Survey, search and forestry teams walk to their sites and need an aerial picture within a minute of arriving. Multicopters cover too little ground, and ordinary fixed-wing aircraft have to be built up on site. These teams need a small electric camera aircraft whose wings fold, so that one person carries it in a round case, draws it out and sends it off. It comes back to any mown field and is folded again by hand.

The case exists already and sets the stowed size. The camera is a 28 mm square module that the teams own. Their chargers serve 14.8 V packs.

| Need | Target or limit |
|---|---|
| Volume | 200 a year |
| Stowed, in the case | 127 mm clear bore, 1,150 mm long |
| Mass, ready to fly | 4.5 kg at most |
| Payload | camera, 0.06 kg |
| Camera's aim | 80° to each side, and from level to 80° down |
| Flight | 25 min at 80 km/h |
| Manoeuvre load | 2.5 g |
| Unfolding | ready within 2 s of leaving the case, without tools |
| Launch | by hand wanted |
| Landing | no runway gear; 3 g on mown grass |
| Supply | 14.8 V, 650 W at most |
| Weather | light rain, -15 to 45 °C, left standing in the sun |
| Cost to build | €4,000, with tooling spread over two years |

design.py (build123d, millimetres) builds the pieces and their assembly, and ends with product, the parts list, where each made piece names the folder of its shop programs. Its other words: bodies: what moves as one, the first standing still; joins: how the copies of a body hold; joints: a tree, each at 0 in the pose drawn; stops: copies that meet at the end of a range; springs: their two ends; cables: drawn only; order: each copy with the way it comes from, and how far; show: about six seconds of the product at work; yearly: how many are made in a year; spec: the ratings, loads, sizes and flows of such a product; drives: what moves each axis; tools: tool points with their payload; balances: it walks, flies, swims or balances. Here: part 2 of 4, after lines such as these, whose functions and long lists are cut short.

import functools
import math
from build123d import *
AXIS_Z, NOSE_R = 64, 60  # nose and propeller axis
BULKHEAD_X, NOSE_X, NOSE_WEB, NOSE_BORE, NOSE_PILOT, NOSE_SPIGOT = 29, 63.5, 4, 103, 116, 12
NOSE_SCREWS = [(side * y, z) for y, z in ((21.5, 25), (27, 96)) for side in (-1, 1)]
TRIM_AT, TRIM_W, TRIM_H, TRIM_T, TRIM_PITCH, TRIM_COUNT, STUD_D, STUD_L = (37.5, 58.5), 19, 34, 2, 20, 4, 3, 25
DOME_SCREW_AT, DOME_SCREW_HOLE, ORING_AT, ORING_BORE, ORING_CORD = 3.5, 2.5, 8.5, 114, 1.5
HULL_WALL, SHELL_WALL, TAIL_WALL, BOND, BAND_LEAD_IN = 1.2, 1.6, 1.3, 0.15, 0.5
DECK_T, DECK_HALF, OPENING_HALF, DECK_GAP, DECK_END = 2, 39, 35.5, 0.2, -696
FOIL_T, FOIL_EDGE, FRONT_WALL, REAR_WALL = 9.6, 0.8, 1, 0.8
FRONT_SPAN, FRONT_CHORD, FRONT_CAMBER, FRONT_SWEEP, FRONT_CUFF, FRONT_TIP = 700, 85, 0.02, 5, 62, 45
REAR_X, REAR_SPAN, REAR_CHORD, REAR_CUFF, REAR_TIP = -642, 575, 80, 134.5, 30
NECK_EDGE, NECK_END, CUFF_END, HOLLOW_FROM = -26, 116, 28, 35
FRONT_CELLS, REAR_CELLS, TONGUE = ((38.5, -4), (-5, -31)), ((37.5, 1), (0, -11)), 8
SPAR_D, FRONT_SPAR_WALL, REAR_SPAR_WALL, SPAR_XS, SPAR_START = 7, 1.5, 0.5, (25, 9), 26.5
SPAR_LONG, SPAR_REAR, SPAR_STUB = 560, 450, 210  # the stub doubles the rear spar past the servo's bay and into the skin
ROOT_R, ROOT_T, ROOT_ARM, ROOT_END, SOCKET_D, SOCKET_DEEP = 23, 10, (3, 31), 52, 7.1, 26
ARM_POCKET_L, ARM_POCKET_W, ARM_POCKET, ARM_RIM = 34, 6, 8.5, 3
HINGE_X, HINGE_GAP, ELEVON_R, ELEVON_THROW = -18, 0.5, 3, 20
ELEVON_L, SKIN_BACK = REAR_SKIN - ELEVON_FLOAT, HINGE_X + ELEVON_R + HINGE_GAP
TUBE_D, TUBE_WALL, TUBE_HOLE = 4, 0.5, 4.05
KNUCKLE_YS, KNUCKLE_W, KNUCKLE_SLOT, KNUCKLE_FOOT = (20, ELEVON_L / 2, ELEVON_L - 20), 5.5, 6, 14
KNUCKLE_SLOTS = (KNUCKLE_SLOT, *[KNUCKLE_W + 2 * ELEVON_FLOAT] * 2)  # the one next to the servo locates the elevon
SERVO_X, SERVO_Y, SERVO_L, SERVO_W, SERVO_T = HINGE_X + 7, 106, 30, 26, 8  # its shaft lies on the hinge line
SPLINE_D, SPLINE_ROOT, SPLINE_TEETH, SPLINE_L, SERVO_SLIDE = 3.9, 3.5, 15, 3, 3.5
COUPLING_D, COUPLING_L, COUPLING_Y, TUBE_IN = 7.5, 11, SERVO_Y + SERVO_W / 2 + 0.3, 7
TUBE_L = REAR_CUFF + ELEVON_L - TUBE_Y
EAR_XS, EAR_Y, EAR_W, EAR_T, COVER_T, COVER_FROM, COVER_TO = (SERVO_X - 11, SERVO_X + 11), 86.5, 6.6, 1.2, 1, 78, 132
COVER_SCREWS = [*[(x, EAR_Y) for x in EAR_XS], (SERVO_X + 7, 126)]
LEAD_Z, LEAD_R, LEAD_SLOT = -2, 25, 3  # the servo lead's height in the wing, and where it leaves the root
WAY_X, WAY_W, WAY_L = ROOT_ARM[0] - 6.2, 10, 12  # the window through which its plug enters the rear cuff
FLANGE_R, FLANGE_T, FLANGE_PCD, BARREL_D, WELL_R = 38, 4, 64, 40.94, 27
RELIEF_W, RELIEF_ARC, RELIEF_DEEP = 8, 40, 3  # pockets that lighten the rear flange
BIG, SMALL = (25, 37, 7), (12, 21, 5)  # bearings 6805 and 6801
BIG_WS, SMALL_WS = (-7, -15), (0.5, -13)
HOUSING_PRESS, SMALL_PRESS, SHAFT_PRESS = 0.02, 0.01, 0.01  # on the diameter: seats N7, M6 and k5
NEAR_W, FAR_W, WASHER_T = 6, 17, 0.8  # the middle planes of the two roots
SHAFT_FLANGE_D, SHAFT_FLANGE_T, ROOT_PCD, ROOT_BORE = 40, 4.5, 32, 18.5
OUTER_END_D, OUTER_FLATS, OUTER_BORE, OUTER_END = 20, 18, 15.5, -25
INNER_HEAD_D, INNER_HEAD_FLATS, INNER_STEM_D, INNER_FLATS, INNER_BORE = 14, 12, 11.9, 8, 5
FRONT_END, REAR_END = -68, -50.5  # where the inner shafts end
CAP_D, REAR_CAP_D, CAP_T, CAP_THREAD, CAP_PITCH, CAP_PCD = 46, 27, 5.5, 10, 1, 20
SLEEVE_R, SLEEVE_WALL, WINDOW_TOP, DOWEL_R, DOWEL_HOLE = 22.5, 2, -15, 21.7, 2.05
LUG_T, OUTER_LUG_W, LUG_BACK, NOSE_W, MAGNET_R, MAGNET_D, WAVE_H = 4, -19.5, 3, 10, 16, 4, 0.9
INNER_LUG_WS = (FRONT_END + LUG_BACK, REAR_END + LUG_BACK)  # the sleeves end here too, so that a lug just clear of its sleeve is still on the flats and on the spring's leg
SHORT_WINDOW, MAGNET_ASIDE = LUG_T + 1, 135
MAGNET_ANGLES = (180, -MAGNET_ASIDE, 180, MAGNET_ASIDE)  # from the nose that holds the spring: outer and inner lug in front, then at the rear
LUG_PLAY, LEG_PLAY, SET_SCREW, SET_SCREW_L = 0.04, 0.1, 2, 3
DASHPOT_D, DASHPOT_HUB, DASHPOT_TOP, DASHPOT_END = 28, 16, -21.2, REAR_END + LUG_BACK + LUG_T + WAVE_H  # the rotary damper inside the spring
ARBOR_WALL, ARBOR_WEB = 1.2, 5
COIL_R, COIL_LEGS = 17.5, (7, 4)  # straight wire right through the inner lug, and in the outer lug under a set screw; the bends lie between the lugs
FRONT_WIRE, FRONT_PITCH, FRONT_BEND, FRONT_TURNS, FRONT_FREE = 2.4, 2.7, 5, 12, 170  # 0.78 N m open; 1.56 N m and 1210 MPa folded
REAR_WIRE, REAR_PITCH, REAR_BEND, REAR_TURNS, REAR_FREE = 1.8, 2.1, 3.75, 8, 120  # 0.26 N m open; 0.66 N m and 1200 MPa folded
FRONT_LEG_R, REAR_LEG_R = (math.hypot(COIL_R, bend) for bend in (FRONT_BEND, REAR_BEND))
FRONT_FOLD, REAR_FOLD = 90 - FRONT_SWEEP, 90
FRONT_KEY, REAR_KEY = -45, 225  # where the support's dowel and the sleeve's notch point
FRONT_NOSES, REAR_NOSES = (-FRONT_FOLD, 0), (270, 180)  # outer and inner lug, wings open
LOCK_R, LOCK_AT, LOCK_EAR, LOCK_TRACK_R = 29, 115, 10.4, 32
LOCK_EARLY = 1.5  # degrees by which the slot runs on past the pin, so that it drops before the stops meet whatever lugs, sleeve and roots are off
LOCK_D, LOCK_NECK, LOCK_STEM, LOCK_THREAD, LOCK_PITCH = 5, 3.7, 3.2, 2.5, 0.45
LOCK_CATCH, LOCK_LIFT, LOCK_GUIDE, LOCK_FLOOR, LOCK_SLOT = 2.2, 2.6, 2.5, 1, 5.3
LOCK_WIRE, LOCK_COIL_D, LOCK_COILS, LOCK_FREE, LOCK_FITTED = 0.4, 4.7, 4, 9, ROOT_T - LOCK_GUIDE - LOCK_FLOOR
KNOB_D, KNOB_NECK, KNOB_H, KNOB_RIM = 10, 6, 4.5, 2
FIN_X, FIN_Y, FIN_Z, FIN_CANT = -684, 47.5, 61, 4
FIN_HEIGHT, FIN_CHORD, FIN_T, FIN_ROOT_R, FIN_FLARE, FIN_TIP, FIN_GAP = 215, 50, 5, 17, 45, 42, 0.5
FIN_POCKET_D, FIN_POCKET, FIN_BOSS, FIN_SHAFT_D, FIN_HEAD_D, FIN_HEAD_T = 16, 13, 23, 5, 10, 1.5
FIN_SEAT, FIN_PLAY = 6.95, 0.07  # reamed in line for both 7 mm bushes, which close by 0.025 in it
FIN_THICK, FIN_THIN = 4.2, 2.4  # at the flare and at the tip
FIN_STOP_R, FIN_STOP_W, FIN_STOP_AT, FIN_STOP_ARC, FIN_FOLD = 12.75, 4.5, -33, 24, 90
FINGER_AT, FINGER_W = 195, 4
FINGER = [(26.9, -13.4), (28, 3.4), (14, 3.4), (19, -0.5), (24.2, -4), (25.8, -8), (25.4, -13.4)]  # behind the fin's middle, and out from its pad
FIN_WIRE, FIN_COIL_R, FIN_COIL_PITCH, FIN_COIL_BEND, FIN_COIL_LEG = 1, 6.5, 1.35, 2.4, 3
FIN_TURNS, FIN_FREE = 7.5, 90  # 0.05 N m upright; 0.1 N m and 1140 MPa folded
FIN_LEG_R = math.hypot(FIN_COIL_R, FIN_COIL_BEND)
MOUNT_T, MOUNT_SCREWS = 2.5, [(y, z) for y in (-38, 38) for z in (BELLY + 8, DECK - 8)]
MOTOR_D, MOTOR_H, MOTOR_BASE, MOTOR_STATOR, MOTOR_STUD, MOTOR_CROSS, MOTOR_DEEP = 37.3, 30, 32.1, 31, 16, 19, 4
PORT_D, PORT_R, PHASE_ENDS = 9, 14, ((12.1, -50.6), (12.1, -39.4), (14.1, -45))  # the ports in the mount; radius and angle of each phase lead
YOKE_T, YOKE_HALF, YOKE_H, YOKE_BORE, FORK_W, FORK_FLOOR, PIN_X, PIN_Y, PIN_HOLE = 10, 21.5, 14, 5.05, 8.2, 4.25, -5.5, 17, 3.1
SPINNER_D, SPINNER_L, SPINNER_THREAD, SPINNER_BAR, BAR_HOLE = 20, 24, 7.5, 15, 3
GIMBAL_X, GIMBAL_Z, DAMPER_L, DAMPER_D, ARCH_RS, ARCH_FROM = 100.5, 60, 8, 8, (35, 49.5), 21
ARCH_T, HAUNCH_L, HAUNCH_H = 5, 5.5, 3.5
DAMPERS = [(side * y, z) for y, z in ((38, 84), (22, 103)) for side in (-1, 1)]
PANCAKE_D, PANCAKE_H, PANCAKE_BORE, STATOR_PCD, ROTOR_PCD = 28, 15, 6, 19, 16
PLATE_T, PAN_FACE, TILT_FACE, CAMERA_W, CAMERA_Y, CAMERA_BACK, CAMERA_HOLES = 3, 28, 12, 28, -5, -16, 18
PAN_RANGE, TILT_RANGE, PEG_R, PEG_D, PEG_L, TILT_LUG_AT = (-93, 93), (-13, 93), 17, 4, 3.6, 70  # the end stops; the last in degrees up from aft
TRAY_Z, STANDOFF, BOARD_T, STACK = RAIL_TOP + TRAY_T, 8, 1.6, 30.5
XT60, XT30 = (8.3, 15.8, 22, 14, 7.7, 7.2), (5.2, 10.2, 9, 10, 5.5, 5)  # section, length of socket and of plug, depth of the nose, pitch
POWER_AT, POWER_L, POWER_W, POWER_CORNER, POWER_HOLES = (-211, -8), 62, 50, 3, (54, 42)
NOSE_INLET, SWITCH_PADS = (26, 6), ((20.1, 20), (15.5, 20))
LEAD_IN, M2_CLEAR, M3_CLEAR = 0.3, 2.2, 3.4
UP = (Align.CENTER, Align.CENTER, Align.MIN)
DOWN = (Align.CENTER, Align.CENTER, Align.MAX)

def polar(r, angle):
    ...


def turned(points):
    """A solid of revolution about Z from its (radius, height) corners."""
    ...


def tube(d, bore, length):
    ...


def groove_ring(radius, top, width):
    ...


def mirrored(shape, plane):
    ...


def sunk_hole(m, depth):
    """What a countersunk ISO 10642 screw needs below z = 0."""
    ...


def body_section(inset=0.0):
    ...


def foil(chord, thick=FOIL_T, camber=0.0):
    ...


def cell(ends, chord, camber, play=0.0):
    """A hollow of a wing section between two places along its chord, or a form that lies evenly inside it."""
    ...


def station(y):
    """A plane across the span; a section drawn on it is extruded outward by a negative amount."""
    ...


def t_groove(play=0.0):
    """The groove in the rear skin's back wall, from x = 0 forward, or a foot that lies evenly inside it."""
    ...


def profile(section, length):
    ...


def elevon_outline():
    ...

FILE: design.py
def elevon_cell():
    with BuildSketch() as sketch:
        Polygon((-2.85, 1.85), (-13, 0.65), (-13, -0.65), (-2.85, -1.85), align=None)
        fillet(sketch.vertices(), 0.5)
    return sketch.sketch


def elevon_section():
    with BuildSketch() as sketch:
        add(elevon_outline())
        Circle(TUBE_D / 2 + 0.05, mode=Mode.SUBTRACT)
        add(elevon_cell(), mode=Mode.SUBTRACT)
    return sketch.sketch


def make_elevon():
    """The torque tube is bonded in with an adhesive that wicks in from the ends."""
    with BuildPart() as elevon:
        add(profile(elevon_section(), ELEVON_L))
        for y, width in zip(KNUCKLE_YS, KNUCKLE_SLOTS):
            with Locations((0, y)):
                Box(2 * (ELEVON_R + HINGE_GAP), width, FOIL_T, mode=Mode.SUBTRACT)
    return elevon.part


def make_knuckle():
    """A hinge eye, reamed for the torque tube. Its foot slides along the skin's groove and is bonded there, while shims keep it in the middle of the elevon's slot."""
    wall = SKIN_BACK - HINGE_X
    with BuildPart() as knuckle:
        with BuildSketch(station(0)):
            Circle(ELEVON_R)
            Rectangle(wall - BOND, 2 * ELEVON_R, align=(Align.MIN, Align.CENTER))
            Circle(TUBE_HOLE / 2, mode=Mode.SUBTRACT)
        extrude(amount=KNUCKLE_W / 2, both=True)
        with BuildSketch(station(0)):
            with Locations((wall, 0)):
                add(t_groove(BOND))
            Rectangle(2 * (wall - BOND), FOIL_T, mode=Mode.SUBTRACT)
        extrude(amount=KNUCKLE_FOOT / 2, both=True)
    return knuckle.part


def spline_corners(more=0.0):
    """The servo's serrated shaft, or with less than nothing more, the bore that is pressed on it."""
    return [polar(((SPLINE_D, SPLINE_ROOT)[k % 2] + more) / 2, 180 * k / SPLINE_TEETH) for k in range(2 * SPLINE_TEETH)]


SPLINE_PRESS, COUPLING_SEAT = -0.02, TUBE_IN + 0.5
COUPLING_OUTSIDE = [(COUPLING_D / 2, 0), (COUPLING_D / 2, COUPLING_L - LEAD_IN), (COUPLING_D / 2 - LEAD_IN, COUPLING_L)]


def make_coupling():
    """It joins the servo's shaft to the torque tube without a linkage. The tube is bonded in with the servo at neutral."""
    with BuildPart() as coupling:
        add(turned([(0, 0), *COUPLING_OUTSIDE, (TUBE_HOLE / 2, COUPLING_L), (TUBE_HOLE / 2, COUPLING_L - COUPLING_SEAT), (0, COUPLING_L - COUPLING_SEAT)]))
        with BuildSketch():
            Polygon(*spline_corners(SPLINE_PRESS), align=None)
        extrude(amount=COUPLING_L, mode=Mode.SUBTRACT)
    return coupling.part


def spar(wall, length):
    return tube(SPAR_D, SPAR_D - 2 * wall, length)


def make_front_spar():
    return spar(FRONT_SPAR_WALL, SPAR_LONG)


def make_rear_spar():
    return spar(REAR_SPAR_WALL, SPAR_REAR)


def make_stub_spar():
    return spar(REAR_SPAR_WALL, SPAR_STUB)


def make_torque_tube():
    return tube(TUBE_D, TUBE_D - 2 * TUBE_WALL, TUBE_L)


def rounded_tip(chord, thick, camber, length):
    """A tip whose trailing edge runs straight on while the leading edge rounds off to meet it."""
    with BuildPart() as tip:
        for angle in range(0, 81, 16):
            share = 0.15 + 0.85 * math.cos(math.radians(angle))
            with BuildSketch(station(length * math.sin(math.radians(angle)) / math.sin(math.radians(80)))):
                with Locations(((share - 1) * chord / 2, -0.91 * camber * chord * (1 - share))):
                    add(foil(share * chord, share * thick, camber))
        loft()
    return tip.part


def tongues(chord, camber, cells):
    """The ends of a cuff or tip that are bonded into the skin."""
    with BuildSketch() as sketch:
        add(cell((cells[0][0], SPAR_XS[0] + 5), chord, camber, BOND))
        add(cell(cells[1], chord, camber, BOND))
    return sketch.sketch


@functools.cache
def make_left_tip():
    with BuildPart() as tip:
        add(rounded_tip(FRONT_CHORD, FOIL_T, FRONT_CAMBER, FRONT_TIP))
        with BuildSketch(station(0)):
            add(tongues(FRONT_CHORD, FRONT_CAMBER, FRONT_CELLS))
        extrude(amount=TONGUE)
    return tip.part


def make_right_tip():
    return mirrored(make_left_tip(), Plane.XZ)


def make_rear_tip():
    with BuildPart() as tip:
        add(rounded_tip(REAR_CHORD, FOIL_T, 0, REAR_TIP))
        with BuildSketch(station(0)):
            add(tongues(REAR_CHORD, 0, REAR_CELLS))
        extrude(amount=TONGUE)
        with BuildSketch(station(-TONGUE)):  # hollow
            add(cell((20, REAR_CELLS[0][1]), REAR_CHORD, 0, 0.9))
            add(cell(REAR_CELLS[1], REAR_CHORD, 0, BOND + 0.8))
        extrude(amount=-TONGUE - REAR_TIP / 2, mode=Mode.SUBTRACT)
    return tip.part


LOCK_XY = polar(LOCK_R, LOCK_AT)
LOCK_ENDS = (-LOCK_AT - 2 * FRONT_SWEEP - LOCK_EARLY, -LOCK_AT + LOCK_EARLY)  # where the pin meets the near root's slot: in front, and at the rear
NEAR_EAR, FAR_EAR = LOCK_ENDS, (LOCK_AT, LOCK_AT)


def root_outline(ear, play=0.0):
    """Hub, arm, and an ear for the lock between two angles."""
    back, front = ROOT_ARM
    knee = (front, 16)
    touch = polar(ROOT_R, math.degrees(math.atan2(knee[1], knee[0]) - math.acos(ROOT_R / math.hypot(*knee))))
    nook = (back, math.sqrt(ROOT_R**2 - back**2))
    width, middle = LOCK_EAR + LOCK_R * math.radians(ear[1] - ear[0]), sum(ear) / 2
    beside = math.degrees(math.asin(width / 2 / ROOT_R))
    with BuildSketch() as sketch:
        with BuildLine():
            Polyline(touch, knee, (front, ROOT_END), (back, ROOT_END), nook)
            ThreePointArc(nook, (-ROOT_R, 0), touch)
        make_face()
        with Locations(Rot(0, 0, middle) * Pos(LOCK_R + LOCK_EAR / 2, 0)):
            RectangleRounded(LOCK_R, width, LOCK_EAR / 2 - 0.2, align=(Align.MAX, Align.CENTER))
        for corner, radius in ((knee, 12), (nook, 3.2), ((front, ROOT_END), 1.5), ((back, ROOT_END), 1.5), *[(polar(ROOT_R, middle + side * beside), 3.2) for side in (-1, 1)]):
            fillet(sketch.vertices().sort_by_distance((*corner, 0))[0], radius)
        if play:
            offset(amount=play)
    return sketch.sketch


def lock_slot():
    """If a gust drives the panels off their stops, the front pin bears on one end of it and the rear pin on the other."""
    with BuildSketch() as sketch:
        with BuildLine():
            track = CenterArc((0, 0), LOCK_R, LOCK_ENDS[0], LOCK_ENDS[1] - LOCK_ENDS[0])
        SlotArc(track, LOCK_SLOT)
    return sketch.sketch


def two_flats(d, across, corner):
    """A round with two flats that face along Y."""
    with BuildSketch() as sketch:
        Circle(d / 2)
        Rectangle(2 * d, across, mode=Mode.INTERSECT)
        fillet(sketch.vertices(), corner)
    return sketch.sketch


LOCK_SLOT_DEEP, LOCK_BORE, LOCK_STEM_HOLE = LOCK_CATCH + 0.3, LOCK_D + 0.05, LOCK_STEM + 0.1
SPAR_SOCKETS = [Pos(x, ROOT_END, 0) * Rot(-90, 0, 0) for x in SPAR_XS]


def arm_pocket():
    """It lightens the arm between the spar sockets, from the face that looks toward the body."""
    with BuildSketch() as sketch:
        with Locations((sum(SPAR_XS) / 2, ROOT_END - ARM_RIM - ARM_POCKET_L / 2)):
            SlotOverall(ARM_POCKET_L, ARM_POCKET_W, 90)
    return sketch.sketch


def root_blank(ear, pocket_side):
    with BuildPart() as root:
        extrude(root_outline(ear), amount=ROOT_T / 2, both=True)
        with BuildSketch(Plane.XY.offset(pocket_side * ROOT_T / 2)):
            add(arm_pocket())
        extrude(amount=-pocket_side * ARM_POCKET, mode=Mode.SUBTRACT)
        with Locations(*SPAR_SOCKETS):
            add(turned([(0, 0), (SOCKET_D / 2 + LEAD_IN, 0), (SOCKET_D / 2, -LEAD_IN), (SOCKET_D / 2, -SOCKET_DEEP), (0, -SOCKET_DEEP - 0.3 * SOCKET_D)]), mode=Mode.SUBTRACT)
    return root.part


def make_near_root():
    """The root next to the body, screwed to the outer shaft's flange."""
    with BuildPart() as root:
        add(root_blank(NEAR_EAR, -1))
        with BuildSketch(Plane.XY.offset(ROOT_T / 2)):
            add(lock_slot())
        extrude(amount=-LOCK_SLOT_DEEP, mode=Mode.SUBTRACT)
        with Locations((0, 0, -ROOT_T / 2)):
            Cylinder(SHAFT_FLANGE_D / 2, SHAFT_FLANGE_T, align=UP, mode=Mode.SUBTRACT)
        chamfer(root.faces().sort_by(Axis.Z)[0].inner_wires()[0].edges(), LEAD_IN)
        Hole(ROOT_BORE / 2)
        with Locations((0, 0, ROOT_T / 2)):
            with PolarLocations(ROOT_PCD / 2, 4, 45):
                add(sunk_hole(3, ROOT_T), mode=Mode.SUBTRACT)
    return root.part


FAR_BOSS_R, FAR_POCKET_R, FAR_POCKET, GROOVE_W, GROOVE_DEEP = 10, 19, 4.5, 3, 4.2


def head_seat():
    """The opening for the inner shaft's head. Its corners begin where the flats end, and so clear their edges."""
    with BuildSketch() as sketch:
        RectangleRounded(INNER_HEAD_D, INNER_HEAD_FLATS, (INNER_HEAD_D - math.sqrt(INNER_HEAD_D**2 - INNER_HEAD_FLATS**2)) / 2)
    return sketch.sketch


def make_far_root():
    """The root on the inner shaft's flats; the hub cap bears on its -Z face."""
    with BuildPart() as root:
        add(root_blank(FAR_EAR, 1))
        with BuildSketch(Plane.XY.offset(ROOT_T / 2)):
            Circle(FAR_POCKET_R)
            Circle(FAR_BOSS_R, mode=Mode.SUBTRACT)
        extrude(amount=-FAR_POCKET, mode=Mode.SUBTRACT)
        extrude(head_seat(), amount=ROOT_T, both=True, mode=Mode.SUBTRACT)
        chamfer(root.faces().filter_by(Plane.XY).group_by(Axis.Z)[-1].sort_by(SortBy.AREA)[0].inner_wires()[0].edges(), LEAD_IN)
        with Locations((0, 0, -ROOT_T / 2)):
            Box(GROOVE_W, ROOT_R + 4, GROOVE_DEEP, align=(Align.CENTER, Align.MIN, Align.MIN), mode=Mode.SUBTRACT)  # servo lead
        with Locations((*LOCK_XY, ROOT_T / 2)):
            CounterBoreHole(LOCK_STEM_HOLE / 2, LOCK_BORE / 2, ROOT_T - LOCK_FLOOR)
    return root.part


def cuff(plan, chord, camber, cells, end, ears):
    """The fairing that carries the wing's section in to the hub, round the root. On a near root it has a flat ring, on which the lock pin rides while the panels swing."""
    with BuildPart() as part:
        with BuildSketch(station(end)):
            add(foil(chord, camber=camber))
        extrude(amount=end + CUFF_END + 1)
        extrude(plan, amount=ROOT_T, both=True, mode=Mode.INTERSECT)
        if NEAR_EAR in ears:
            Cylinder(LOCK_TRACK_R, ROOT_T / 2, align=UP)
        for ear in ears:
            extrude(root_outline(ear, BOND), amount=ROOT_T, both=True, mode=Mode.SUBTRACT)
        with BuildSketch(station(end)):
            add(tongues(chord, camber, cells))
        extrude(amount=-TONGUE)
    return part.part


def front_cuff(ear):
    with BuildSketch() as plan:
        Ellipse(FRONT_CHORD / 2 - 0.5, CUFF_END)
        Polygon((-FRONT_CHORD / 2 + 0.5, 0), (FRONT_CHORD / 2 - 0.5, 0), (FRONT_CHORD / 2 + 1, 20), (FRONT_CHORD / 2 + 1, FRONT_CUFF + 1),
                (-FRONT_CHORD / 2 - 1, FRONT_CUFF + 1), (-FRONT_CHORD / 2 - 1, 20), align=None)
    with BuildPart() as part:
        add(cuff(plan.sketch, FRONT_CHORD, FRONT_CAMBER, FRONT_CELLS, FRONT_CUFF, [ear]))
        with BuildSketch(station(ROOT_END)):
            with Locations(*[(x, 0) for x in SPAR_XS]):
                Circle(SPAR_D / 2 + 0.1)
        extrude(amount=ROOT_END - FRONT_CUFF, mode=Mode.SUBTRACT)
    return part.part


def make_left_cuff():
    return front_cuff(NEAR_EAR)


def make_right_cuff():
    return mirrored(front_cuff(FAR_EAR), Plane.XZ)


def cover_outline(play=0.0):
    with BuildSketch() as sketch:
        with Locations((SERVO_X, (COVER_FROM + COVER_TO) / 2)):
            RectangleRounded(SERVO_L + 3 + 2 * play, COVER_TO - COVER_FROM + 2 * play, 2 + play)
    return sketch.sketch


def make_rear_cuff():
    """One piece serves both panels. The servo lies in its blister, and the servo's lead runs inside it."""
    nose, notch = REAR_CHORD / 2, REAR_CUFF - HINGE_GAP
    with BuildSketch() as plan:
        with BuildLine():
            Polyline((nose - 0.5, 0), (nose + 1, 20), (nose + 1, REAR_CUFF + 1), (SKIN_BACK, REAR_CUFF + 1), (SKIN_BACK, notch),
                     (-nose - 1, notch), (-nose - 1, notch - 6), (NECK_EDGE, NECK_END), (NECK_EDGE, 0))
            EllipticalCenterArc((0, 0), nose - 0.5, -NECK_EDGE, 270, arc_size=90)
            CenterArc((0, 0), -NECK_EDGE, 180, 90)
        make_face()
    with BuildPart() as blister:
        extrude(cover_outline(1.6), amount=ROOT_T / 2, both=True)
        fillet(blister.edges().filter_by(Axis.Z, reverse=True), 1.2)
    with BuildPart() as part:
        add(cuff(plan.sketch, REAR_CHORD, 0, REAR_CELLS, REAR_CUFF, [NEAR_EAR, FAR_EAR]))
        add(blister.part)
        with BuildSketch(station(ROOT_END)):
            with Locations(*[(x, 0) for x in SPAR_XS]):
                Circle(SPAR_D / 2 + 0.1)
        extrude(amount=ROOT_END - REAR_CUFF, mode=Mode.SUBTRACT)
        with BuildSketch(station(COUPLING_Y)):
            with Locations((HINGE_X, 0)):
                Circle(TUBE_D / 2 + 0.3)  # the torque tube passes
        extrude(amount=COUPLING_Y - REAR_CUFF, mode=Mode.SUBTRACT)
        with BuildSketch(Plane.XY.offset(SERVO_T / 2)):  # the bay is long enough to draw the servo off the coupling
            with Locations((SERVO_X, SERVO_Y - SERVO_SLIDE / 2)):
                Rectangle(SERVO_L + 0.4, SERVO_W + SERVO_SLIDE + 0.4)
            with Locations((HINGE_X, COUPLING_Y + COUPLING_L / 2)):
                Rectangle(COUPLING_D + 1, COUPLING_L + 1)
        extrude(amount=-ROOT_T, mode=Mode.SUBTRACT)
        with BuildSketch(Plane.XY.offset(SERVO_T / 2 - 1.5)):  # plug
            with Locations((SERVO_X, COVER_FROM + 1)):
                Rectangle(11, SERVO_W, align=(Align.CENTER, Align.MIN))
        extrude(amount=-ROOT_T, mode=Mode.SUBTRACT)
        with BuildSketch():  # ears
            with Locations(*[(x, EAR_Y) for x in EAR_XS]):
                Rectangle(EAR_W + 0.6, EAR_W + 2 * SERVO_SLIDE + 0.4)
        extrude(amount=-ROOT_T, mode=Mode.SUBTRACT)
        with Locations((*COVER_SCREWS[-1], -EAR_T)):
            Cylinder(EAR_W / 2 + 0.3, ROOT_T, align=DOWN, mode=Mode.SUBTRACT)
        with BuildSketch(Plane.XY.offset(-SERVO_T / 2)):
            add(cover_outline(DECK_GAP))
        extrude(amount=-ROOT_T, mode=Mode.SUBTRACT)
        with Locations(*COVER_SCREWS):
            Hole(0.9)
        with BuildSketch(station(HOLLOW_FROM)):  # hollows
            add(cell((ROOT_ARM[0] - 1.2, NECK_EDGE + 1.5), REAR_CHORD, 0, 0.2))
        extrude(amount=HOLLOW_FROM + 1 - COVER_FROM, mode=Mode.SUBTRACT)
        with BuildSketch(station(COVER_FROM - 2)):
            with Locations((SERVO_X, 0)):
                Rectangle(11, 4.6)
        extrude(amount=-4, mode=Mode.SUBTRACT)
        with BuildSketch(station(ROOT_END)):
            add(cell((SPAR_XS[0] - 4.4, SPAR_XS[1] + 4.4), REAR_CHORD, 0, 0.2))
        extrude(amount=ROOT_END - REAR_CUFF, mode=Mode.SUBTRACT)
        with Locations((WAY_X, HOLLOW_FROM, 0)):  # the plug's window into the hollow
            Box(WAY_W, WAY_L, ROOT_T, align=(Align.CENTER, Align.MIN, Align.MAX), mode=Mode.SUBTRACT)
        with Locations((WAY_X + WAY_W / 2, ROOT_R - 2, 0)):  # the lead's groove from the root
            Box(WAY_W / 2, HOLLOW_FROM + 5 - ROOT_R, ROOT_T, align=(Align.MAX, Align.MIN, Align.MAX), mode=Mode.SUBTRACT)
    return part.part


COVER_SEAT = -EAR_T - COVER_T


def make_servo_cover():
    """Its cups take the screws' heads, and two of them clamp the servo's ears."""
    outside = -SERVO_T / 2 - COVER_T
    with BuildPart() as cover:
        with BuildSketch(Plane.XY.offset(outside)):
            add(cover_outline())
        extrude(amount=COVER_T)
        with Locations(*[(x, y, outside) for x, y in COVER_SCREWS]):
            Cylinder(EAR_W / 2, -EAR_T - outside, align=UP)
            with Locations(Rot(180, 0, 0)):
                CounterBoreHole(1.2, 2.4, COVER_SEAT - outside)
    return cover.part


@functools.cache
def make_right_fin():
    middle = FIN_GAP + FIN_T / 2
    with BuildPart() as blade:
        for y, chord, thick in ((0, 2 * FIN_ROOT_R - 2, FIN_T - 0.4), (FIN_FLARE, FIN_CHORD, FIN_THICK), (FIN_HEIGHT - FIN_TIP, FIN_CHORD, FIN_THIN)):
            with BuildSketch(station(y)):
                add(foil(chord, thick))
        loft(ruled=True)
        with Locations((0, FIN_HEIGHT - FIN_TIP)):
            add(rounded_tip(FIN_CHORD, FIN_THIN, 0, FIN_TIP))
    with BuildPart() as fin:
        with Locations((0, 0, middle)):
            add(blade.part)
            Cylinder(FIN_ROOT_R, FIN_T)
        with BuildSketch(station(FINGER_AT)):
            Polygon(*[(-behind, out) for behind, out in FINGER[::-1]], align=None)
        extrude(amount=FINGER_W / 2, both=True)
        with Locations((0, 0, FIN_GAP)):
            Cylinder(4.8, FIN_GAP + FIN_POCKET - 1.1, align=DOWN)  # arbor of the spring, which bears on the bush
            with Locations((0, FIN_LEG_R)):
                Cylinder(FIN_WIRE / 2 + 0.15, 4, align=UP, mode=Mode.SUBTRACT)
        with BuildSketch(Plane.XY.offset(FIN_GAP)):  # stop lug
            with BuildLine():
                track = CenterArc((0, 0), FIN_STOP_R, FIN_STOP_AT, -FIN_STOP_ARC)
            SlotArc(track, FIN_STOP_W)
        extrude(amount=-4.3)
        with Locations((0, 0, FIN_FACE)):
            CounterBoreHole(FIN_SHAFT_D / 2 + 0.05, FIN_HEAD_D / 2 + 0.1, FIN_HEAD_T)
    return fin.part


def make_left_fin():
    return mirrored(make_right_fin(), Plane.YZ)


FIN_FACE, FIN_CLIP, FIN_JOURNAL_R = FIN_GAP + FIN_T, -FIN_BOSS - 1.3, (FIN_SHAFT_D - FIN_PLAY) / 2
FIN_SHAFT_END, FIN_GROOVE = FIN_CLIP - 4, (2, FIN_CLIP, 0.75)  # E-clip DIN 6799 4: radius, top, width
FIN_SHAFT_OUTSIDE = [(FIN_JOURNAL_R - 0.4, FIN_SHAFT_END), (FIN_JOURNAL_R, FIN_SHAFT_END + 0.4), (FIN_JOURNAL_R, FIN_FACE - FIN_HEAD_T), (FIN_HEAD_D / 2, FIN_FACE - FIN_HEAD_T), (FIN_HEAD_D / 2, FIN_FACE)]


def make_fin_shaft():
    with BuildPart() as shaft:
        add(turned([(0, FIN_SHAFT_END), *FIN_SHAFT_OUTSIDE, (0, FIN_FACE)]))
        add(groove_ring(*FIN_GROOVE), mode=Mode.SUBTRACT)
    return shaft.part


def coil_turns(radius, bend, turns):
    """The turns of a coil whose legs stand the given number of turns apart."""
    return turns - math.atan(bend / radius) / math.pi


@functools.cache
def torsion_spring(wire, radius, pitch, bend, legs, turns, hand):
    """A coil about Z with a leg along the axis at each end, and the tips of the legs. The lower leg lies toward +X; the middle is at z = 0."""
    coils = coil_turns(radius, bend, turns)
    lead = hand * math.degrees(math.atan(bend / radius))
    start = -coils * pitch / 2
    with BuildPart() as spring:
        with BuildLine() as path:
            pieces = math.ceil(2 * coils)
            for k in range(pieces):
                share = coils / pieces
                add(Pos(0, 0, start + k * share * pitch) * Rot(0, 0, lead + hand * 360 * share * k) * Edge.make_helix(pitch, share * pitch, radius, lefthand=hand < 0))
            tips = []
            for way, angle, leg in zip((-1, 1), (lead, lead + hand * 360 * coils), legs):
                end = Vector(*polar(radius, angle), -way * start)
                along = way * Vector(*polar(2 * math.pi * radius, angle + hand * 90), pitch).normalized()
                axial = Vector(0, 0, way)
                knee = end + (along + axial) * bend / math.hypot(along.X, along.Y)
                tips.append(Vector(knee.X, knee.Y, end.Z + way * (bend + leg)))
                TangentArc(end, knee, tangent=along)
                Line(knee, tips[-1])
        with BuildSketch(Plane.XY.offset(tips[0].Z)):
            with Locations((tips[0].X, tips[0].Y)):
                Circle(wire / 2)
        sweep(path=Wire.combine(path.edges(), 1e-3)[0])
    return spring.part, tips


FRONT_COIL = (FRONT_WIRE, COIL_R, FRONT_PITCH, FRONT_BEND, COIL_LEGS, FRONT_TURNS - FRONT_FOLD / 360, 1)
REAR_COIL = (REAR_WIRE, COIL_R, REAR_PITCH, REAR_BEND, COIL_LEGS, REAR_TURNS - REAR_FOLD / 360, -1)
LEFT_FIN_COIL, RIGHT_FIN_COIL = ((FIN_WIRE, FIN_COIL_R, FIN_COIL_PITCH, FIN_COIL_BEND, (FIN_COIL_LEG, FIN_COIL_LEG), FIN_TURNS, hand) for hand in (1, -1))

def make_front_spring():
    return torsion_spring(*FRONT_COIL)[0]


def make_rear_spring():
    return torsion_spring(*REAR_COIL)[0]


def make_left_fin_spring():
    return torsion_spring(*LEFT_FIN_COIL)[0]


def make_right_fin_spring():
    return torsion_spring(*RIGHT_FIN_COIL)[0]


# ---------------------------------------------------------------- pivot unit

FLANGE_TOP = NEAR_W - ROOT_T / 2 + SHAFT_FLANGE_T
FAR_LOW, FAR_HIGH = FAR_W - ROOT_T / 2, FAR_W + ROOT_T / 2
SEAT_R, SHOULDER_R = (BIG[1] - HOUSING_PRESS) / 2, 17.25
SMALL_SEAT_R, OUTER_JOURNAL_R, INNER_JOURNAL_R = (SMALL[1] - SMALL_PRESS) / 2, (BIG[0] + SHAFT_PRESS) / 2, (SMALL[0] + SHAFT_PRESS) / 2
SUPPORT_PROFILE = [(SEAT_R + 0.3, 0), (FLANGE_R - 0.3, 0), (FLANGE_R, -0.3), (FLANGE_R, 0.3 - FLANGE_T), (FLANGE_R - 0.3, -FLANGE_T), (BARREL_D / 2, -FLANGE_T),
                   (BARREL_D / 2, BIG_WS[1] + 0.4), (BARREL_D / 2 - 0.4, BIG_WS[1]), (SEAT_R + 0.3, BIG_WS[1]), (SEAT_R, BIG_WS[1] + 0.3), (SEAT_R, BIG_WS[1] + BIG[2]),
                   (SHOULDER_R, BIG_WS[1] + BIG[2]), (SHOULDER_R, BIG_WS[0]), (SEAT_R, BIG_WS[0]), (SEAT_R, -0.3)]


def lead_slot():
    with BuildSketch() as sketch:
        with BuildLine():
            track = CenterArc((0, 0), LEAD_R, 0, REAR_FOLD)
        SlotArc(track, LEAD_SLOT)
    return sketch.sketch


def reliefs():
    with BuildSketch() as sketch:
        for middle in (0, 90, 180, 270):
            with BuildLine():
                track = CenterArc((0, 0), FLANGE_PCD / 2, middle - RELIEF_ARC / 2, RELIEF_ARC)
            SlotArc(track, RELIEF_W)
    return sketch.sketch


def make_front_support():  # the seats take bearings 6805; the flange is closed against rain
    with BuildPart() as support:
        add(turned(SUPPORT_PROFILE))
        with PolarLocations(FLANGE_PCD / 2, 4, 45):
            add(sunk_hole(4, FLANGE_T), mode=Mode.SUBTRACT)
        with Locations(polar(DOWEL_R, REAR_KEY)):
            Hole(DOWEL_HOLE / 2, FLANGE_T)
    return support.part


def make_support():  # the rear one, which faces down
    with BuildPart() as support:
        add(make_front_support())
        extrude(lead_slot(), amount=FLANGE_T, both=True, mode=Mode.SUBTRACT)
        extrude(reliefs(), amount=RELIEF_DEEP, both=True, mode=Mode.SUBTRACT)
    return support.part


def sleeve_window(noses):
    """The gap in which the lugs swing; its edges lie against their flanks."""
    low, high = sorted(noses)
    flank = lambda angle, side, r: Vector(polar(r, angle)) + Vector(polar(side * NOSE_W / 2, angle + 90))
    with BuildSketch() as sketch:
        Polygon(flank(low, -1, 8), flank(low, -1, 34), polar(40, (low + high) / 2), flank(high, 1, 34), flank(high, 1, 8), align=None)
    return sketch.sketch


opposite = lambda noses: [a + 180 for a in noses]
FRONT_WINDOW, REAR_WINDOW = [a - FRONT_KEY for a in FRONT_NOSES], [a - REAR_KEY for a in REAR_NOSES]
NOTCH_W, NOTCH_DEEP, SLEEVE_BORE_R = 2.1, 3, SLEEVE_R - SLEEVE_WALL
SLEEVE_MOUTH = [(SLEEVE_BORE_R + 0.5, -FLANGE_T), (SLEEVE_BORE_R, -FLANGE_T - 0.5)]


def stop_sleeve(noses, end):
    with BuildPart() as sleeve:
        add(turned([(SLEEVE_R, end), (SLEEVE_R, -FLANGE_T), *SLEEVE_MOUTH, (SLEEVE_BORE_R, end)]))
        with BuildSketch(Plane.XY.offset(WINDOW_TOP)):
            add(sleeve_window(noses))
        extrude(amount=end, mode=Mode.SUBTRACT)
        with BuildSketch(Plane.XY.offset(end)):
            add(sleeve_window(opposite(noses)))
        extrude(amount=SHORT_WINDOW, mode=Mode.SUBTRACT)
        with Locations((DOWEL_R, 0, -FLANGE_T)):
            Box(6, NOTCH_W, NOTCH_DEEP, align=DOWN, mode=Mode.SUBTRACT)
    return sleeve.part


def make_front_sleeve():
    return stop_sleeve(FRONT_WINDOW, INNER_LUG_WS[0])


def make_rear_sleeve():
    return stop_sleeve(REAR_WINDOW, INNER_LUG_WS[1])


def lug_seat(d, flats, turn, stock=0.0):
    """The opening that keys a lug to the flats of its shaft; retaining compound fills the play."""
    with BuildSketch() as sketch:
        RectangleRounded(d + LUG_PLAY - 2 * stock, flats + LUG_PLAY - 2 * stock, (d - math.sqrt(d**2 - flats**2)) / 2 - stock, turn)
    return sketch.sketch


def lug_outline(ring, seat, noses, magnet_angle, stock=0.0):
    with BuildSketch() as sketch:
        Circle(ring / 2)
        with PolarLocations(SLEEVE_R / 2, noses):
            Rectangle(SLEEVE_R, NOSE_W)
        with Locations(polar(MAGNET_R / 2, magnet_angle)):
            SlotCenterToCenter(MAGNET_R, 7, magnet_angle)
        Circle(NOSE_TIP, mode=Mode.INTERSECT)
        add(lug_seat(*seat, stock), mode=Mode.SUBTRACT)
    return sketch.sketch


# A lug is its ring, its seat, the place and size of the hole for the spring's leg, its number of noses and the angle of its magnet.
# The set screw presses either spring's leg on the inner side of the outer lug's hole.
NOSE_TIP = SLEEVE_R - 0.2
OUTER_LUG = (28, (OUTER_END_D, OUTER_FLATS, 0), ((FRONT_LEG_R + LEG_PLAY / 2, 0), FRONT_WIRE + LEG_PLAY), 1, MAGNET_ANGLES[0])
FRONT_INNER_LUG, REAR_INNER_LUG = ((20, (INNER_STEM_D, INNER_FLATS, turn), ((r, 0), wire + LEG_PLAY), 2, angle)
                                   for turn, r, wire, angle in zip((-FRONT_SWEEP, 0), (FRONT_LEG_R, REAR_LEG_R), (FRONT_WIRE, REAR_WIRE), MAGNET_ANGLES[1::2]))
magnet_hole = lambda angle: (polar(MAGNET_R, angle), MAGNET_D + 0.1)
on_nose_tip = lambda r: Pos(r, 0, LUG_T / 2) * Rot(0, 90, 0)


def lug(ring, seat, leg_hole, noses, magnet_angle):
    with BuildPart() as part:
        extrude(lug_outline(ring, seat, noses, magnet_angle), amount=LUG_T)
        for at, d in (leg_hole, magnet_hole(magnet_angle)):
            with Locations(at):
                Hole(d / 2)
    return part.part


def make_outer_lug():
    with BuildPart() as part:
        add(lug(*OUTER_LUG))
        with Locations(on_nose_tip(NOSE_TIP)):
            Hole(SET_SCREW / 2, NOSE_TIP - FRONT_LEG_R)  # M2
    return part.part


def make_front_inner_lug():
    return lug(*FRONT_INNER_LUG)


def make_rear_inner_lug():
    return lug(*REAR_INNER_LUG)


OUTER_GROOVE = (9.5, OUTER_LUG_W, 1.3)  # circlip DIN 471 20: radius, top, width
OUTER_OUTSIDE = [(OUTER_END_D / 2 - 0.4, OUTER_END), (OUTER_END_D / 2, OUTER_END + 0.4), (OUTER_END_D / 2, BIG_WS[1] + 0.1), (OUTER_JOURNAL_R - 0.4, BIG_WS[1] + 0.1),
                 (OUTER_JOURNAL_R, BIG_WS[1] + 0.5), (OUTER_JOURNAL_R, 0), (14, 0), (14, FLANGE_TOP - SHAFT_FLANGE_T), (SHAFT_FLANGE_D / 2 - 0.02, FLANGE_TOP - SHAFT_FLANGE_T),
                 (SHAFT_FLANGE_D / 2 - 0.02, FLANGE_TOP - 0.4), (SHAFT_FLANGE_D / 2 - 0.42, FLANGE_TOP)]
OUTER_INSIDE = [(SMALL_SEAT_R + 0.3, FLANGE_TOP), (SMALL_SEAT_R, FLANGE_TOP - 0.3), (SMALL_SEAT_R, SMALL_WS[1]), (OUTER_BORE / 2, SMALL_WS[1]), (OUTER_BORE / 2, OUTER_END)]
INNER_TOP, HUB_TOP = FAR_HIGH + CAP_T, OUTER_END - 0.2  # the inner shaft's end, and the face of the damper's hub
OUTER_LUG_FLATS = (OUTER_END_D, OUTER_FLATS, OUTER_END, BIG_WS[1] - 0.2)  # diameter, width across, from and to
INNER_ROOT_FLATS = (INNER_HEAD_D, INNER_HEAD_FLATS - 0.1, FAR_LOW, FAR_HIGH)
stem_flats = lambda end: (INNER_STEM_D, INNER_FLATS, end, OUTER_END)
inner_groove = lambda end: (5.75, end + LUG_BACK, 1.1)  # circlip DIN 471 12


def inner_outside(end):
    return [(INNER_STEM_D / 2 - 0.4, end), (INNER_STEM_D / 2, end + 0.4), (INNER_STEM_D / 2, SMALL_WS[1] - 1), (INNER_JOURNAL_R, SMALL_WS[1] - 0.5),
            (INNER_JOURNAL_R, FLANGE_TOP), (7.3, FLANGE_TOP), (7.3, FLANGE_TOP + 0.5), (8.5, FLANGE_TOP + 1), (8.5, FAR_LOW), (INNER_HEAD_D / 2 - 0.02, FAR_LOW),
            (INNER_HEAD_D / 2 - 0.02, FAR_HIGH - 0.6), (INNER_HEAD_D / 2 - 0.42, FAR_HIGH - 0.2), (4.3, FAR_HIGH - 0.2), (4.3, FAR_HIGH + 1.3), (CAP_THREAD / 2, FAR_HIGH + 1.3),
            (CAP_THREAD / 2, INNER_TOP - 0.7), (CAP_THREAD / 2 - 0.7, INNER_TOP)]


def beside_flats(d, across, low, high):
    """What is milled off a shaft to leave two flats."""
    with BuildPart() as waste:
        with BuildSketch(Plane.XY.offset(low)):
            with Locations((0, across / 2 + d / 4), (0, -across / 2 - d / 4)):
                Rectangle(2 * d, d / 2)
        extrude(amount=high - low)
    return waste.part


def make_outer_shaft():
    with BuildPart() as shaft:
        add(turned(OUTER_OUTSIDE + OUTER_INSIDE))
        add(groove_ring(*OUTER_GROOVE), mode=Mode.SUBTRACT)
        add(beside_flats(*OUTER_LUG_FLATS), mode=Mode.SUBTRACT)
        with Locations((0, 0, FLANGE_TOP)):
            with PolarLocations(ROOT_PCD / 2, 4, 45):
                Hole(1.5, SHAFT_FLANGE_T)  # M3
    return shaft.part


LEAD_FLOOR, FRONT_BORE_END = FAR_HIGH - GROOVE_DEEP, -20  # the floor of the rear shaft's slot, and the end of the front shaft's blind bore


def inner_shaft(end, bore):
    with BuildPart() as shaft:
        add(turned([*inner_outside(end), *bore, (INNER_BORE / 2, end)]))
        add(groove_ring(*inner_groove(end)), mode=Mode.SUBTRACT)
        add(beside_flats(*stem_flats(end)), mode=Mode.SUBTRACT)
        add(beside_flats(*INNER_ROOT_FLATS), mode=Mode.SUBTRACT)
    return shaft.part


def make_front_inner_shaft():  # closed at the top against rain
    return inner_shaft(FRONT_END, [(0, INNER_TOP), (0, FRONT_BORE_END), (INNER_BORE / 2, FRONT_BORE_END - 0.3 * INNER_BORE)])


def make_inner_shaft():  # the rear one; the servo lead is laid into its slot from the end
    with BuildPart() as shaft:
        add(inner_shaft(REAR_END, [(INNER_BORE / 2, INNER_TOP)]))
        with Locations((0, 0, LEAD_FLOOR)):
            Box(GROOVE_W, INNER_HEAD_D, ROOT_T + CAP_T, align=(Align.CENTER, Align.MIN, Align.MIN), mode=Mode.SUBTRACT)
    return shaft.part


SPACER = (SMALL[1] - 0.1, SMALL[1] - 2, SMALL_WS[0] - SMALL_WS[1] - SMALL[2])


def make_spacer():
    return tube(*SPACER)


STEM_CLEAR = SMALL[0] + 0.3


def make_inner_spacer():
    """It carries the wave washer's push from the damper's hub to the small bearing."""
    return tube(14.6, STEM_CLEAR, SMALL_WS[1] - HUB_TOP)


def make_arbor():
    """It guides the longer front spring below the damper. The spring's end turn bears on it, so its web lies under that turn, toward the inner lug."""
    low, top, rim = FRONT_END + LUG_BACK + LUG_T + WAVE_H, DASHPOT_END, DASHPOT_D / 2
    foot = low + 2
    return turned([(STEM_CLEAR / 2, top), (7.5, top), (7.5, foot + ARBOR_WEB), (rim - ARBOR_WALL, foot + ARBOR_WEB), (rim - ARBOR_WALL, top - 0.5), (rim, top - 0.5),
                   (rim, foot), (7.5, foot), (7.5, low), (STEM_CLEAR / 2, low)])


WASHER = (2 * ROOT_R, ROOT_BORE - 1, WASHER_T)


def make_thrust_washer():
    return tube(*WASHER)


# The lock pin and its knob are drawn from the far root's outer face, with +Z away from the root.
PIN_HEEL, PIN_SHOULDER = LOCK_GUIDE - ROOT_T, -LOCK_FLOOR - LOCK_LIFT
PIN_TIP = NEAR_W + ROOT_T / 2 - LOCK_CATCH - FAR_HIGH
PIN_RELIEF = (LOCK_THREAD / 2 - 0.3, 1.2, 1.2)
PIN_OUTSIDE = [(LOCK_THREAD / 2 - 0.3, KNOB_H), (LOCK_THREAD / 2, KNOB_H - 0.3), (LOCK_THREAD / 2, 0), (LOCK_STEM / 2, 0), (LOCK_STEM / 2, PIN_SHOULDER), (LOCK_NECK / 2, PIN_SHOULDER),
               (LOCK_NECK / 2, PIN_HEEL), (LOCK_D / 2, PIN_HEEL), (LOCK_D / 2, PIN_TIP + LEAD_IN), (LOCK_D / 2 - LEAD_IN, PIN_TIP)]
KNOB_OUTSIDE = [(KNOB_NECK / 2, 0), (KNOB_NECK / 2, KNOB_H - KNOB_RIM - 0.5), (KNOB_D / 2, KNOB_H - KNOB_RIM), (KNOB_D / 2, KNOB_H - 0.6), (KNOB_D / 2 - 0.6, KNOB_H)]


def make_lock_pin():
    with BuildPart() as pin:
        add(turned([(0, KNOB_H), *PIN_OUTSIDE, (0, PIN_TIP)]))
        add(groove_ring(*PIN_RELIEF), mode=Mode.SUBTRACT)
    return pin.part


def make_lock_knob():
    """Pulled, it frees both panels for folding."""
    return turned([*KNOB_OUTSIDE, (LOCK_THREAD / 2, KNOB_H), (LOCK_THREAD / 2, 0)])


def make_lock_spring():
    return tube(LOCK_COIL_D, LOCK_COIL_D - 2 * LOCK_WIRE, LOCK_FITTED)


CAP_RING, CAP_RING_DEEP, CAP_PIN, CAP_PIN_DEEP = (14, 19), 2.5, 3, 2.5


def cap_outside(d):
    return [(d / 2 - 0.3, 0), (d / 2, 0.3), (d / 2, CAP_T - 1.2), (d / 2 - 1.2, CAP_T)]


def shaft_nut(d):  # M10 x 1, as low as a bearing lock nut, and set with threadlocker
    with BuildPart() as nut:
        add(turned(cap_outside(d) + [(CAP_THREAD / 2, CAP_T), (CAP_THREAD / 2, 0)]))
        with Locations((0, 0, CAP_T)):
            with PolarLocations(CAP_PCD / 2, 2):
                Hole(CAP_PIN / 2, CAP_PIN_DEEP)  # for a pin spanner
    return nut.part


def make_hub_cap():
    with BuildPart() as cap:
        add(shaft_nut(CAP_D))
        with BuildSketch(Plane.XY.offset(CAP_T)):
            Circle(CAP_RING[1])
            Circle(CAP_RING[0], mode=Mode.SUBTRACT)
        extrude(amount=-CAP_RING_DEEP, mode=Mode.SUBTRACT)
    return cap.part


def make_rear_cap():
    return shaft_nut(REAR_CAP_D)


# ---------------------------------------------------------------- drive


def mount_outline():
    with BuildSketch() as sketch:
        add(body_section())
        with Locations(*MOUNT_SCREWS):
            Circle(M3_CLEAR / 2, mode=Mode.SUBTRACT)
        with Locations((-31.5, FIN_Z), (31.5, FIN_Z)):
            RectangleRounded(23, 27, 5, mode=Mode.SUBTRACT)  # cooling air
        with Locations((0, AXIS_Z)):
            Circle(4, mode=Mode.SUBTRACT)
            with PolarLocations(MOTOR_CROSS / 2, 4):
                Circle(M3_CLEAR / 2, mode=Mode.SUBTRACT)
            with PolarLocations(PORT_R, 4, 45):
                Circle(PORT_D / 2, mode=Mode.SUBTRACT)  # phase leads and air
    return sketch.sketch


def make_motor_mount():
    with BuildPart() as mount:
        extrude(mount_outline(), amount=MOUNT_T)
    return mount.part


def yoke_outline():
    with BuildSketch() as sketch:
        with Locations((-YOKE_T / 2, 0)):
            RectangleRounded(YOKE_T, 2 * YOKE_HALF, 3.5)
    return sketch.sketch


def make_propeller_yoke():  # the forks take standard folding blades: root 8 wide, pin 3
    with BuildPart() as yoke:
        extrude(yoke_outline(), amount=YOKE_H / 2, both=True)
        with Locations(*[(-YOKE_T / 2, side * (PIN_Y - FORK_FLOOR + 6)) for side in (-1, 1)]):
            Box(2 * YOKE_T, 12, FORK_W, mode=Mode.SUBTRACT)
        with Locations((PIN_X, -PIN_Y), (PIN_X, PIN_Y)):
            Hole(PIN_HOLE / 2)
        with Locations(Plane.YZ):
            Hole(YOKE_BORE / 2)
    return yoke.part


SPINNER_DRILL = 10.5


def spinner_arcs():
    """The ogive and its round tip: (start, end, radius) from the base up."""
    tip, base = 3, SPINNER_D / 2
    rise = SPINNER_L - tip - 5
    big = (rise**2 + base**2 - tip**2) / (2 * (base - tip))
    angle = math.degrees(math.asin(rise / (big - tip)))
    meet = polar(tip, angle)[0], SPINNER_L - tip + polar(tip, angle)[1]
    return [((base, 5), meet, big), (meet, (0, SPINNER_L), tip)]


def make_spinner():  # it is the propeller's nut, M5
    with BuildPart() as spinner:
        with BuildSketch(Plane.XZ):
            with BuildLine():
                Polyline((0, SPINNER_L), (0, SPINNER_DRILL + 1.3), (2.1, SPINNER_DRILL), (2.1, SPINNER_THREAD), (2.5, SPINNER_THREAD), (2.5, 0), (SPINNER_D / 2, 0), (SPINNER_D / 2, 5))
                for start, end, radius in spinner_arcs():
                    RadiusArc(start, end, -radius)
            make_face()
        revolve(axis=Axis.Z)
        with Locations(Plane((0, 0, SPINNER_BAR), z_dir=(0, 1, 0))):
            Hole(BAR_HOLE / 2)  # for a tommy bar
    return spinner.part


# ---------------------------------------------------------------- camera gimbal, drawn about the point where its axes cross

PAN_TOP, TILT_OUT = PAN_FACE + PANCAKE_H, TILT_FACE + PANCAKE_H
BRACKET_X = NOSE_X + NOSE_WEB + DAMPER_L
square = lambda pcd: [Pos(*polar(pcd / 2, a)) for a in (45, 135, 225, 315)]
PAN_STATOR_SCREWS = [Pos(0, 0, PAN_TOP + PLATE_T) * p for p in square(STATOR_PCD)]
PAN_ROTOR_SCREWS = [Pos(0, 0, PAN_FACE - PLATE_T) * Rot(180, 0, 0) * p for p in square(ROTOR_PCD)]
TILT_STATOR_SCREWS = [Pos(0, TILT_OUT + PLATE_T, 0) * Rot(-90, 0, 0) * p for p in square(STATOR_PCD)]
TILT_ROTOR_SCREWS = [Pos(0, TILT_FACE - PLATE_T, 0) * Rot(90, 0, 0) * p for p in square(ROTOR_PCD)]
CAMERA_SCREWS = [Pos(CAMERA_BACK - PLATE_T, CAMERA_Y, 0) * Rot(0, -90, 0) * p for p in square(CAMERA_HOLES * math.sqrt(2))]

PEG_GAP = 2 * math.degrees(math.asin(PEG_D / 2 / PEG_R))  # the angle between two pegs that touch
PAN_STOPS = [polar(PEG_R, end + math.copysign(PEG_GAP, end)) for end in PAN_RANGE]
TILT_LUG = polar(PEG_R, 180 - TILT_LUG_AT)
TILT_STOPS = [polar(PEG_R, 180 - TILT_LUG_AT + end + math.copysign(PEG_GAP, end)) for end in TILT_RANGE]


def make_gimbal_bracket():
    """The thick arch and the haunch under its arm keep the hanging gimbal from swinging back against the nose plate."""
    back = BRACKET_X - GIMBAL_X
    with BuildPart() as bracket:
        with BuildSketch(Plane.YZ.offset(back)):
            with Locations((0, AXIS_Z - GIMBAL_Z)):
                Circle(ARCH_RS[1])
                Circle(ARCH_RS[0], mode=Mode.SUBTRACT)
                Polygon((0, 0), polar(80, ARCH_FROM), (0, 80), polar(80, 180 - ARCH_FROM), align=None, mode=Mode.INTERSECT)
            with Locations(*[(y, z - GIMBAL_Z) for y, z in DAMPERS]):
                Circle(M3_CLEAR / 2, mode=Mode.SUBTRACT)
            with Locations(*[(y, z - GIMBAL_Z) for y, z in NOSE_SCREWS[2:]]):
                Circle(3.25, mode=Mode.SUBTRACT)  # the nose plate's screws pass through
        extrude(amount=ARCH_T)
        with Locations((back, 0, PAN_TOP)):
            Box(-back, 20, PLATE_T, align=(Align.MIN, Align.CENTER, Align.MIN))
        with BuildSketch(Plane.XZ):
            with Locations((back + ARCH_T, PAN_TOP)):
                Polygon((0, 0), (0, -HAUNCH_H), (HAUNCH_L, 0), align=None)
        extrude(amount=10, both=True)
        with BuildSketch(Plane.XY.offset(PAN_TOP)):
            for stop in PAN_STOPS:
                SlotCenterPoint(Vector(stop) / 2, stop, PEG_D + 1)
        extrude(amount=PLATE_T)
        with Locations((0, 0, PAN_TOP)):
            Cylinder(PANCAKE_D / 2, PLATE_T, align=UP)
            with Locations(*PAN_STOPS):
                Cylinder(PEG_D / 2, PANCAKE_H - 6, align=DOWN)
            Cylinder(PANCAKE_BORE / 2 + 1, PLATE_T, align=UP, mode=Mode.SUBTRACT)
        with Locations(*PAN_STATOR_SCREWS):
            add(sunk_hole(2, PLATE_T), mode=Mode.SUBTRACT)
    return bracket.part


def make_gimbal_yoke():
    under, out = PAN_FACE - PLATE_T, TILT_OUT + PLATE_T
    with BuildPart() as yoke:
        with BuildSketch(Plane.YZ):
            Polygon((0, under), (TILT_FACE + 3, under), (TILT_OUT, 15), (TILT_OUT, 0), (out, 0), (out, 16.5), (TILT_FACE + 5, PAN_FACE), (0, PAN_FACE), align=None)
        extrude(amount=10, both=True)
        with Locations((0, 0, under)):
            Cylinder(12, PLATE_T, align=UP)
            Box(PEG_R, 2 * PEG_D, PLATE_T, align=(Align.MIN, Align.CENTER, Align.MIN))
            with Locations((PEG_R, 0)):
                Cylinder(PEG_D / 2, PLATE_T + 10, align=UP)  # pan stop
        with BuildSketch(station(TILT_FACE + 0.4)):  # tilt stop
            with Locations(TILT_LUG):
                Circle(PEG_D / 2)
                Rectangle(PEG_D - 1, under + 1 - TILT_LUG[1], align=(Align.CENTER, Align.MIN))
        extrude(amount=-PEG_L - 2)
        with BuildSketch(station(TILT_OUT)):
            RectangleRounded(20, 20, 3.5)
        extrude(amount=-PLATE_T)
        with Locations((0, -3, -3)):
            Box(4, out + 5, PAN_FACE + 5, align=(Align.CENTER, Align.MIN, Align.MIN), mode=Mode.SUBTRACT)  # slot for the leads
        with Locations(*PAN_ROTOR_SCREWS, *TILT_STATOR_SCREWS):
            add(sunk_hole(2, PLATE_T), mode=Mode.SUBTRACT)
    return yoke.part


def make_cradle():
    side, back = TILT_FACE - PLATE_T, CAMERA_BACK - PLATE_T
    with BuildPart() as cradle:
        with BuildSketch(station(side)):
            Circle(12)
            Rectangle(-back, 24, align=(Align.MAX, Align.CENTER))
            for stop in TILT_STOPS:
                SlotCenterPoint(Vector(stop) / 2, stop, PEG_D + 1)
            Circle(PANCAKE_BORE / 2, mode=Mode.SUBTRACT)
        extrude(amount=-PLATE_T)
        with BuildSketch(station(TILT_FACE)):
            with Locations(*TILT_STOPS):
                Circle(PEG_D / 2)
        extrude(amount=-PEG_L)
        with Locations((back, TILT_FACE, 0)):
            Box(PLATE_T, TILT_FACE - CAMERA_Y + 13, 26, align=(Align.MIN, Align.MAX, Align.CENTER))
        with Locations(*TILT_ROTOR_SCREWS, *CAMERA_SCREWS):
            add(sunk_hole(2, PLATE_T), mode=Mode.SUBTRACT)
    return cradle.part


def make_power_board():
    with BuildPart() as board:
        with BuildSketch():
            RectangleRounded(POWER_L, POWER_W, POWER_CORNER)
            with GridLocations(*POWER_HOLES, 2, 2):
                Circle(1.6, mode=Mode.SUBTRACT)
            with Locations(NOSE_INLET):
                with GridLocations(0, XT30[5], 1, 2):
                    Circle(0.9, mode=Mode.SUBTRACT)
        extrude(amount=BOARD_T)
    return board.part


# ---------------------------------------------------------------- bought parts


def screw(m, length, head, key):
    """A screw from its head's (radius, height) corners, which run from the shank to the rim of the top face."""
    top = head[-1][1]
    with BuildPart() as part:
        add(turned([(0, -length), (0.4 * m, -length), (m / 2, 0.1 * m - length), *head, (0, top)]))
        with BuildSketch(Plane.XY.offset(top)):
            if key:
                RegularPolygon(key / 2, 6, major_radius=False)
            else:
                Rectangle(m, 0.25 * m)
                Rectangle(0.25 * m, m)
        extrude(amount=-0.4 * m, mode=Mode.SUBTRACT)
    return part.part


def sunk_screw(m, length):  # ISO 10642
    return screw(m, length, [(m / 2, -0.62 * m), (1.12 * m, 0)], {2: 1.3, 3: 2, 4: 2.5}[m])


def button_screw(m, length):  # ISO 7380
    return screw(m, length, [(m / 2, 0), (0.95 * m, 0), (0.95 * m, 0.1 * m), (0.75 * m, 0.37 * m), (0.42 * m, 0.55 * m)], 2)


def pan_screw(m, length):  # ISO 7045 and ISO 7049
    return screw(m, length, [(m / 2, 0), (m / 2 + 1, 0), (m / 2 + 1, 0.4 * m), (0.65 * m, 0.8 * m)], 0)


def cap_screw(m, length):  # ISO 4762
    return screw(m, length, [(m / 2, 0), (2.75, 0), (2.75, 0.9 * m), (2.5, m)], 2.5)


def set_screw(m, length):  # ISO 4026
    return screw(m, length, [(m / 2, 0)], 0.45 * m)


def make_trim_stud():  # self-clinching, with a flush head
    return turned([(0, 0), (STUD_D / 2, 0), (STUD_D / 2, STUD_L - 0.35), (STUD_D / 2 - 0.35, STUD_L), (0, STUD_L)])


def insert(m, length):
    return turned([(m / 2, 0), (m / 2 + 0.5, 0), (m / 2 + 0.5, -length), (m / 2, -length)])


def pin(d, length):
    return turned([(0, 0), (0.4 * d, 0), (d / 2, 0.1 * d), (d / 2, length - 0.1 * d), (0.4 * d, length), (0, length)])


def make_standoff():
    with BuildPart() as standoff:
        Cylinder(0.59 * 5.5, STANDOFF, align=UP)
        chamfer(standoff.edges().filter_by(GeomType.CIRCLE), 0.08 * 5.5)
        with BuildSketch():
            RegularPolygon(5.5 / 2, 6, major_radius=False, rotation=30)
        extrude(amount=STANDOFF, mode=Mode.INTERSECT)
        Hole(1.5)  # M3
    return standoff.part


def make_lock_nut():
    with BuildPart() as nut:
        with BuildSketch():
            RegularPolygon(5.5 / 2, 6, major_radius=False)
            Circle(1.5, mode=Mode.SUBTRACT)
        extrude(amount=2.4)
        add(turned([(1.5, 2.4), (2.6, 2.4), (2.6, 3.6), (2.2, 4), (1.5, 4)]))
    return nut.part


def bearing_rings(sizes):
    bore, outside, width = sizes
    race = bore + 0.32 * (outside - bore)
    ring = lambda track, seat, edge: turned([(track, 0), (seat + edge, 0), (seat, 0.3), (seat, width - 0.3), (seat + edge, width), (track, width)])
    return ring(race / 2, bore / 2, 0.3), ring(race / 2 + 0.01, outside / 2, -0.3)


def circlip(thick, lug_high, back, hole, wide, groove, gap):  # DIN 471
    inner, across = groove / 2, gap / 2 + wide / 2
    with BuildPart() as ring:
        with BuildSketch() as flat:
            with Locations((0, 0.2 * back)):
                Circle(inner + 0.8 * back)
            with Locations((-across, -0.6 * inner), (across, -0.6 * inner)):
                Rectangle(wide, inner + lug_high, align=(Align.CENTER, Align.MAX))
            Circle(inner + lug_high, mode=Mode.INTERSECT)
            Circle(inner, mode=Mode.SUBTRACT)
            Rectangle(gap, inner + 2 * lug_high, align=(Align.CENTER, Align.MAX), mode=Mode.SUBTRACT)
            fillet(flat.vertices(), 0.15 * back)
            down = math.sqrt((inner + lug_high - hole) ** 2 - across**2)
            with Locations((-across, -down), (across, -down)):
                Circle(hole / 2, mode=Mode.SUBTRACT)  # for the pliers
        extrude(amount=thick)
    return ring.part


def make_e_clip():
    with BuildPart() as clip:
        with BuildSketch():
            Circle(4.5)
            Circle(2, mode=Mode.SUBTRACT)
            Polygon((0, -1.7), (1.2, -1.7), (5, -2.6), (5, 2.6), (1.2, 1.7), (0, 1.7), align=None, mode=Mode.SUBTRACT)
        extrude(amount=0.7)
    return clip.part


def make_bush():
    return turned([(2.5, 1), (5.5, 1), (5.5, 0), (3.5, 0), (3.5, -3.5), (3.2, -4), (2.5, -4)])


def cable_bush(hole, panel):
    neck, bore, flange = hole / 2 + 0.05, 0.4 * hole, hole / 2 + 1
    return turned([(bore, 1), (flange, 1), (flange, 0), (neck, 0), (neck, 0.4 - panel), (neck - 0.3, -panel), (bore, -panel)])


def make_wave_washer():
    sheet = 0.2
    wave = (WAVE_H - sheet) / 2
    rim = lambda d: Edge.make_spline([(*polar(d / 2, a), wave + polar(wave, 3 * a)[0]) for a in range(0, 360, 10)], periodic=True)
    with BuildPart() as washer:
        extrude(Face.make_surface_from_curves(rim(12.8), rim(15.6)), amount=sheet, dir=(0, 0, 1))
    return washer.part


def make_o_ring():
    with BuildPart() as ring:
        Torus((ORING_BORE + ORING_CORD) / 2, ORING_CORD / 2)
    return ring.part


SWITCH_T, SWITCH_H = 3, 8
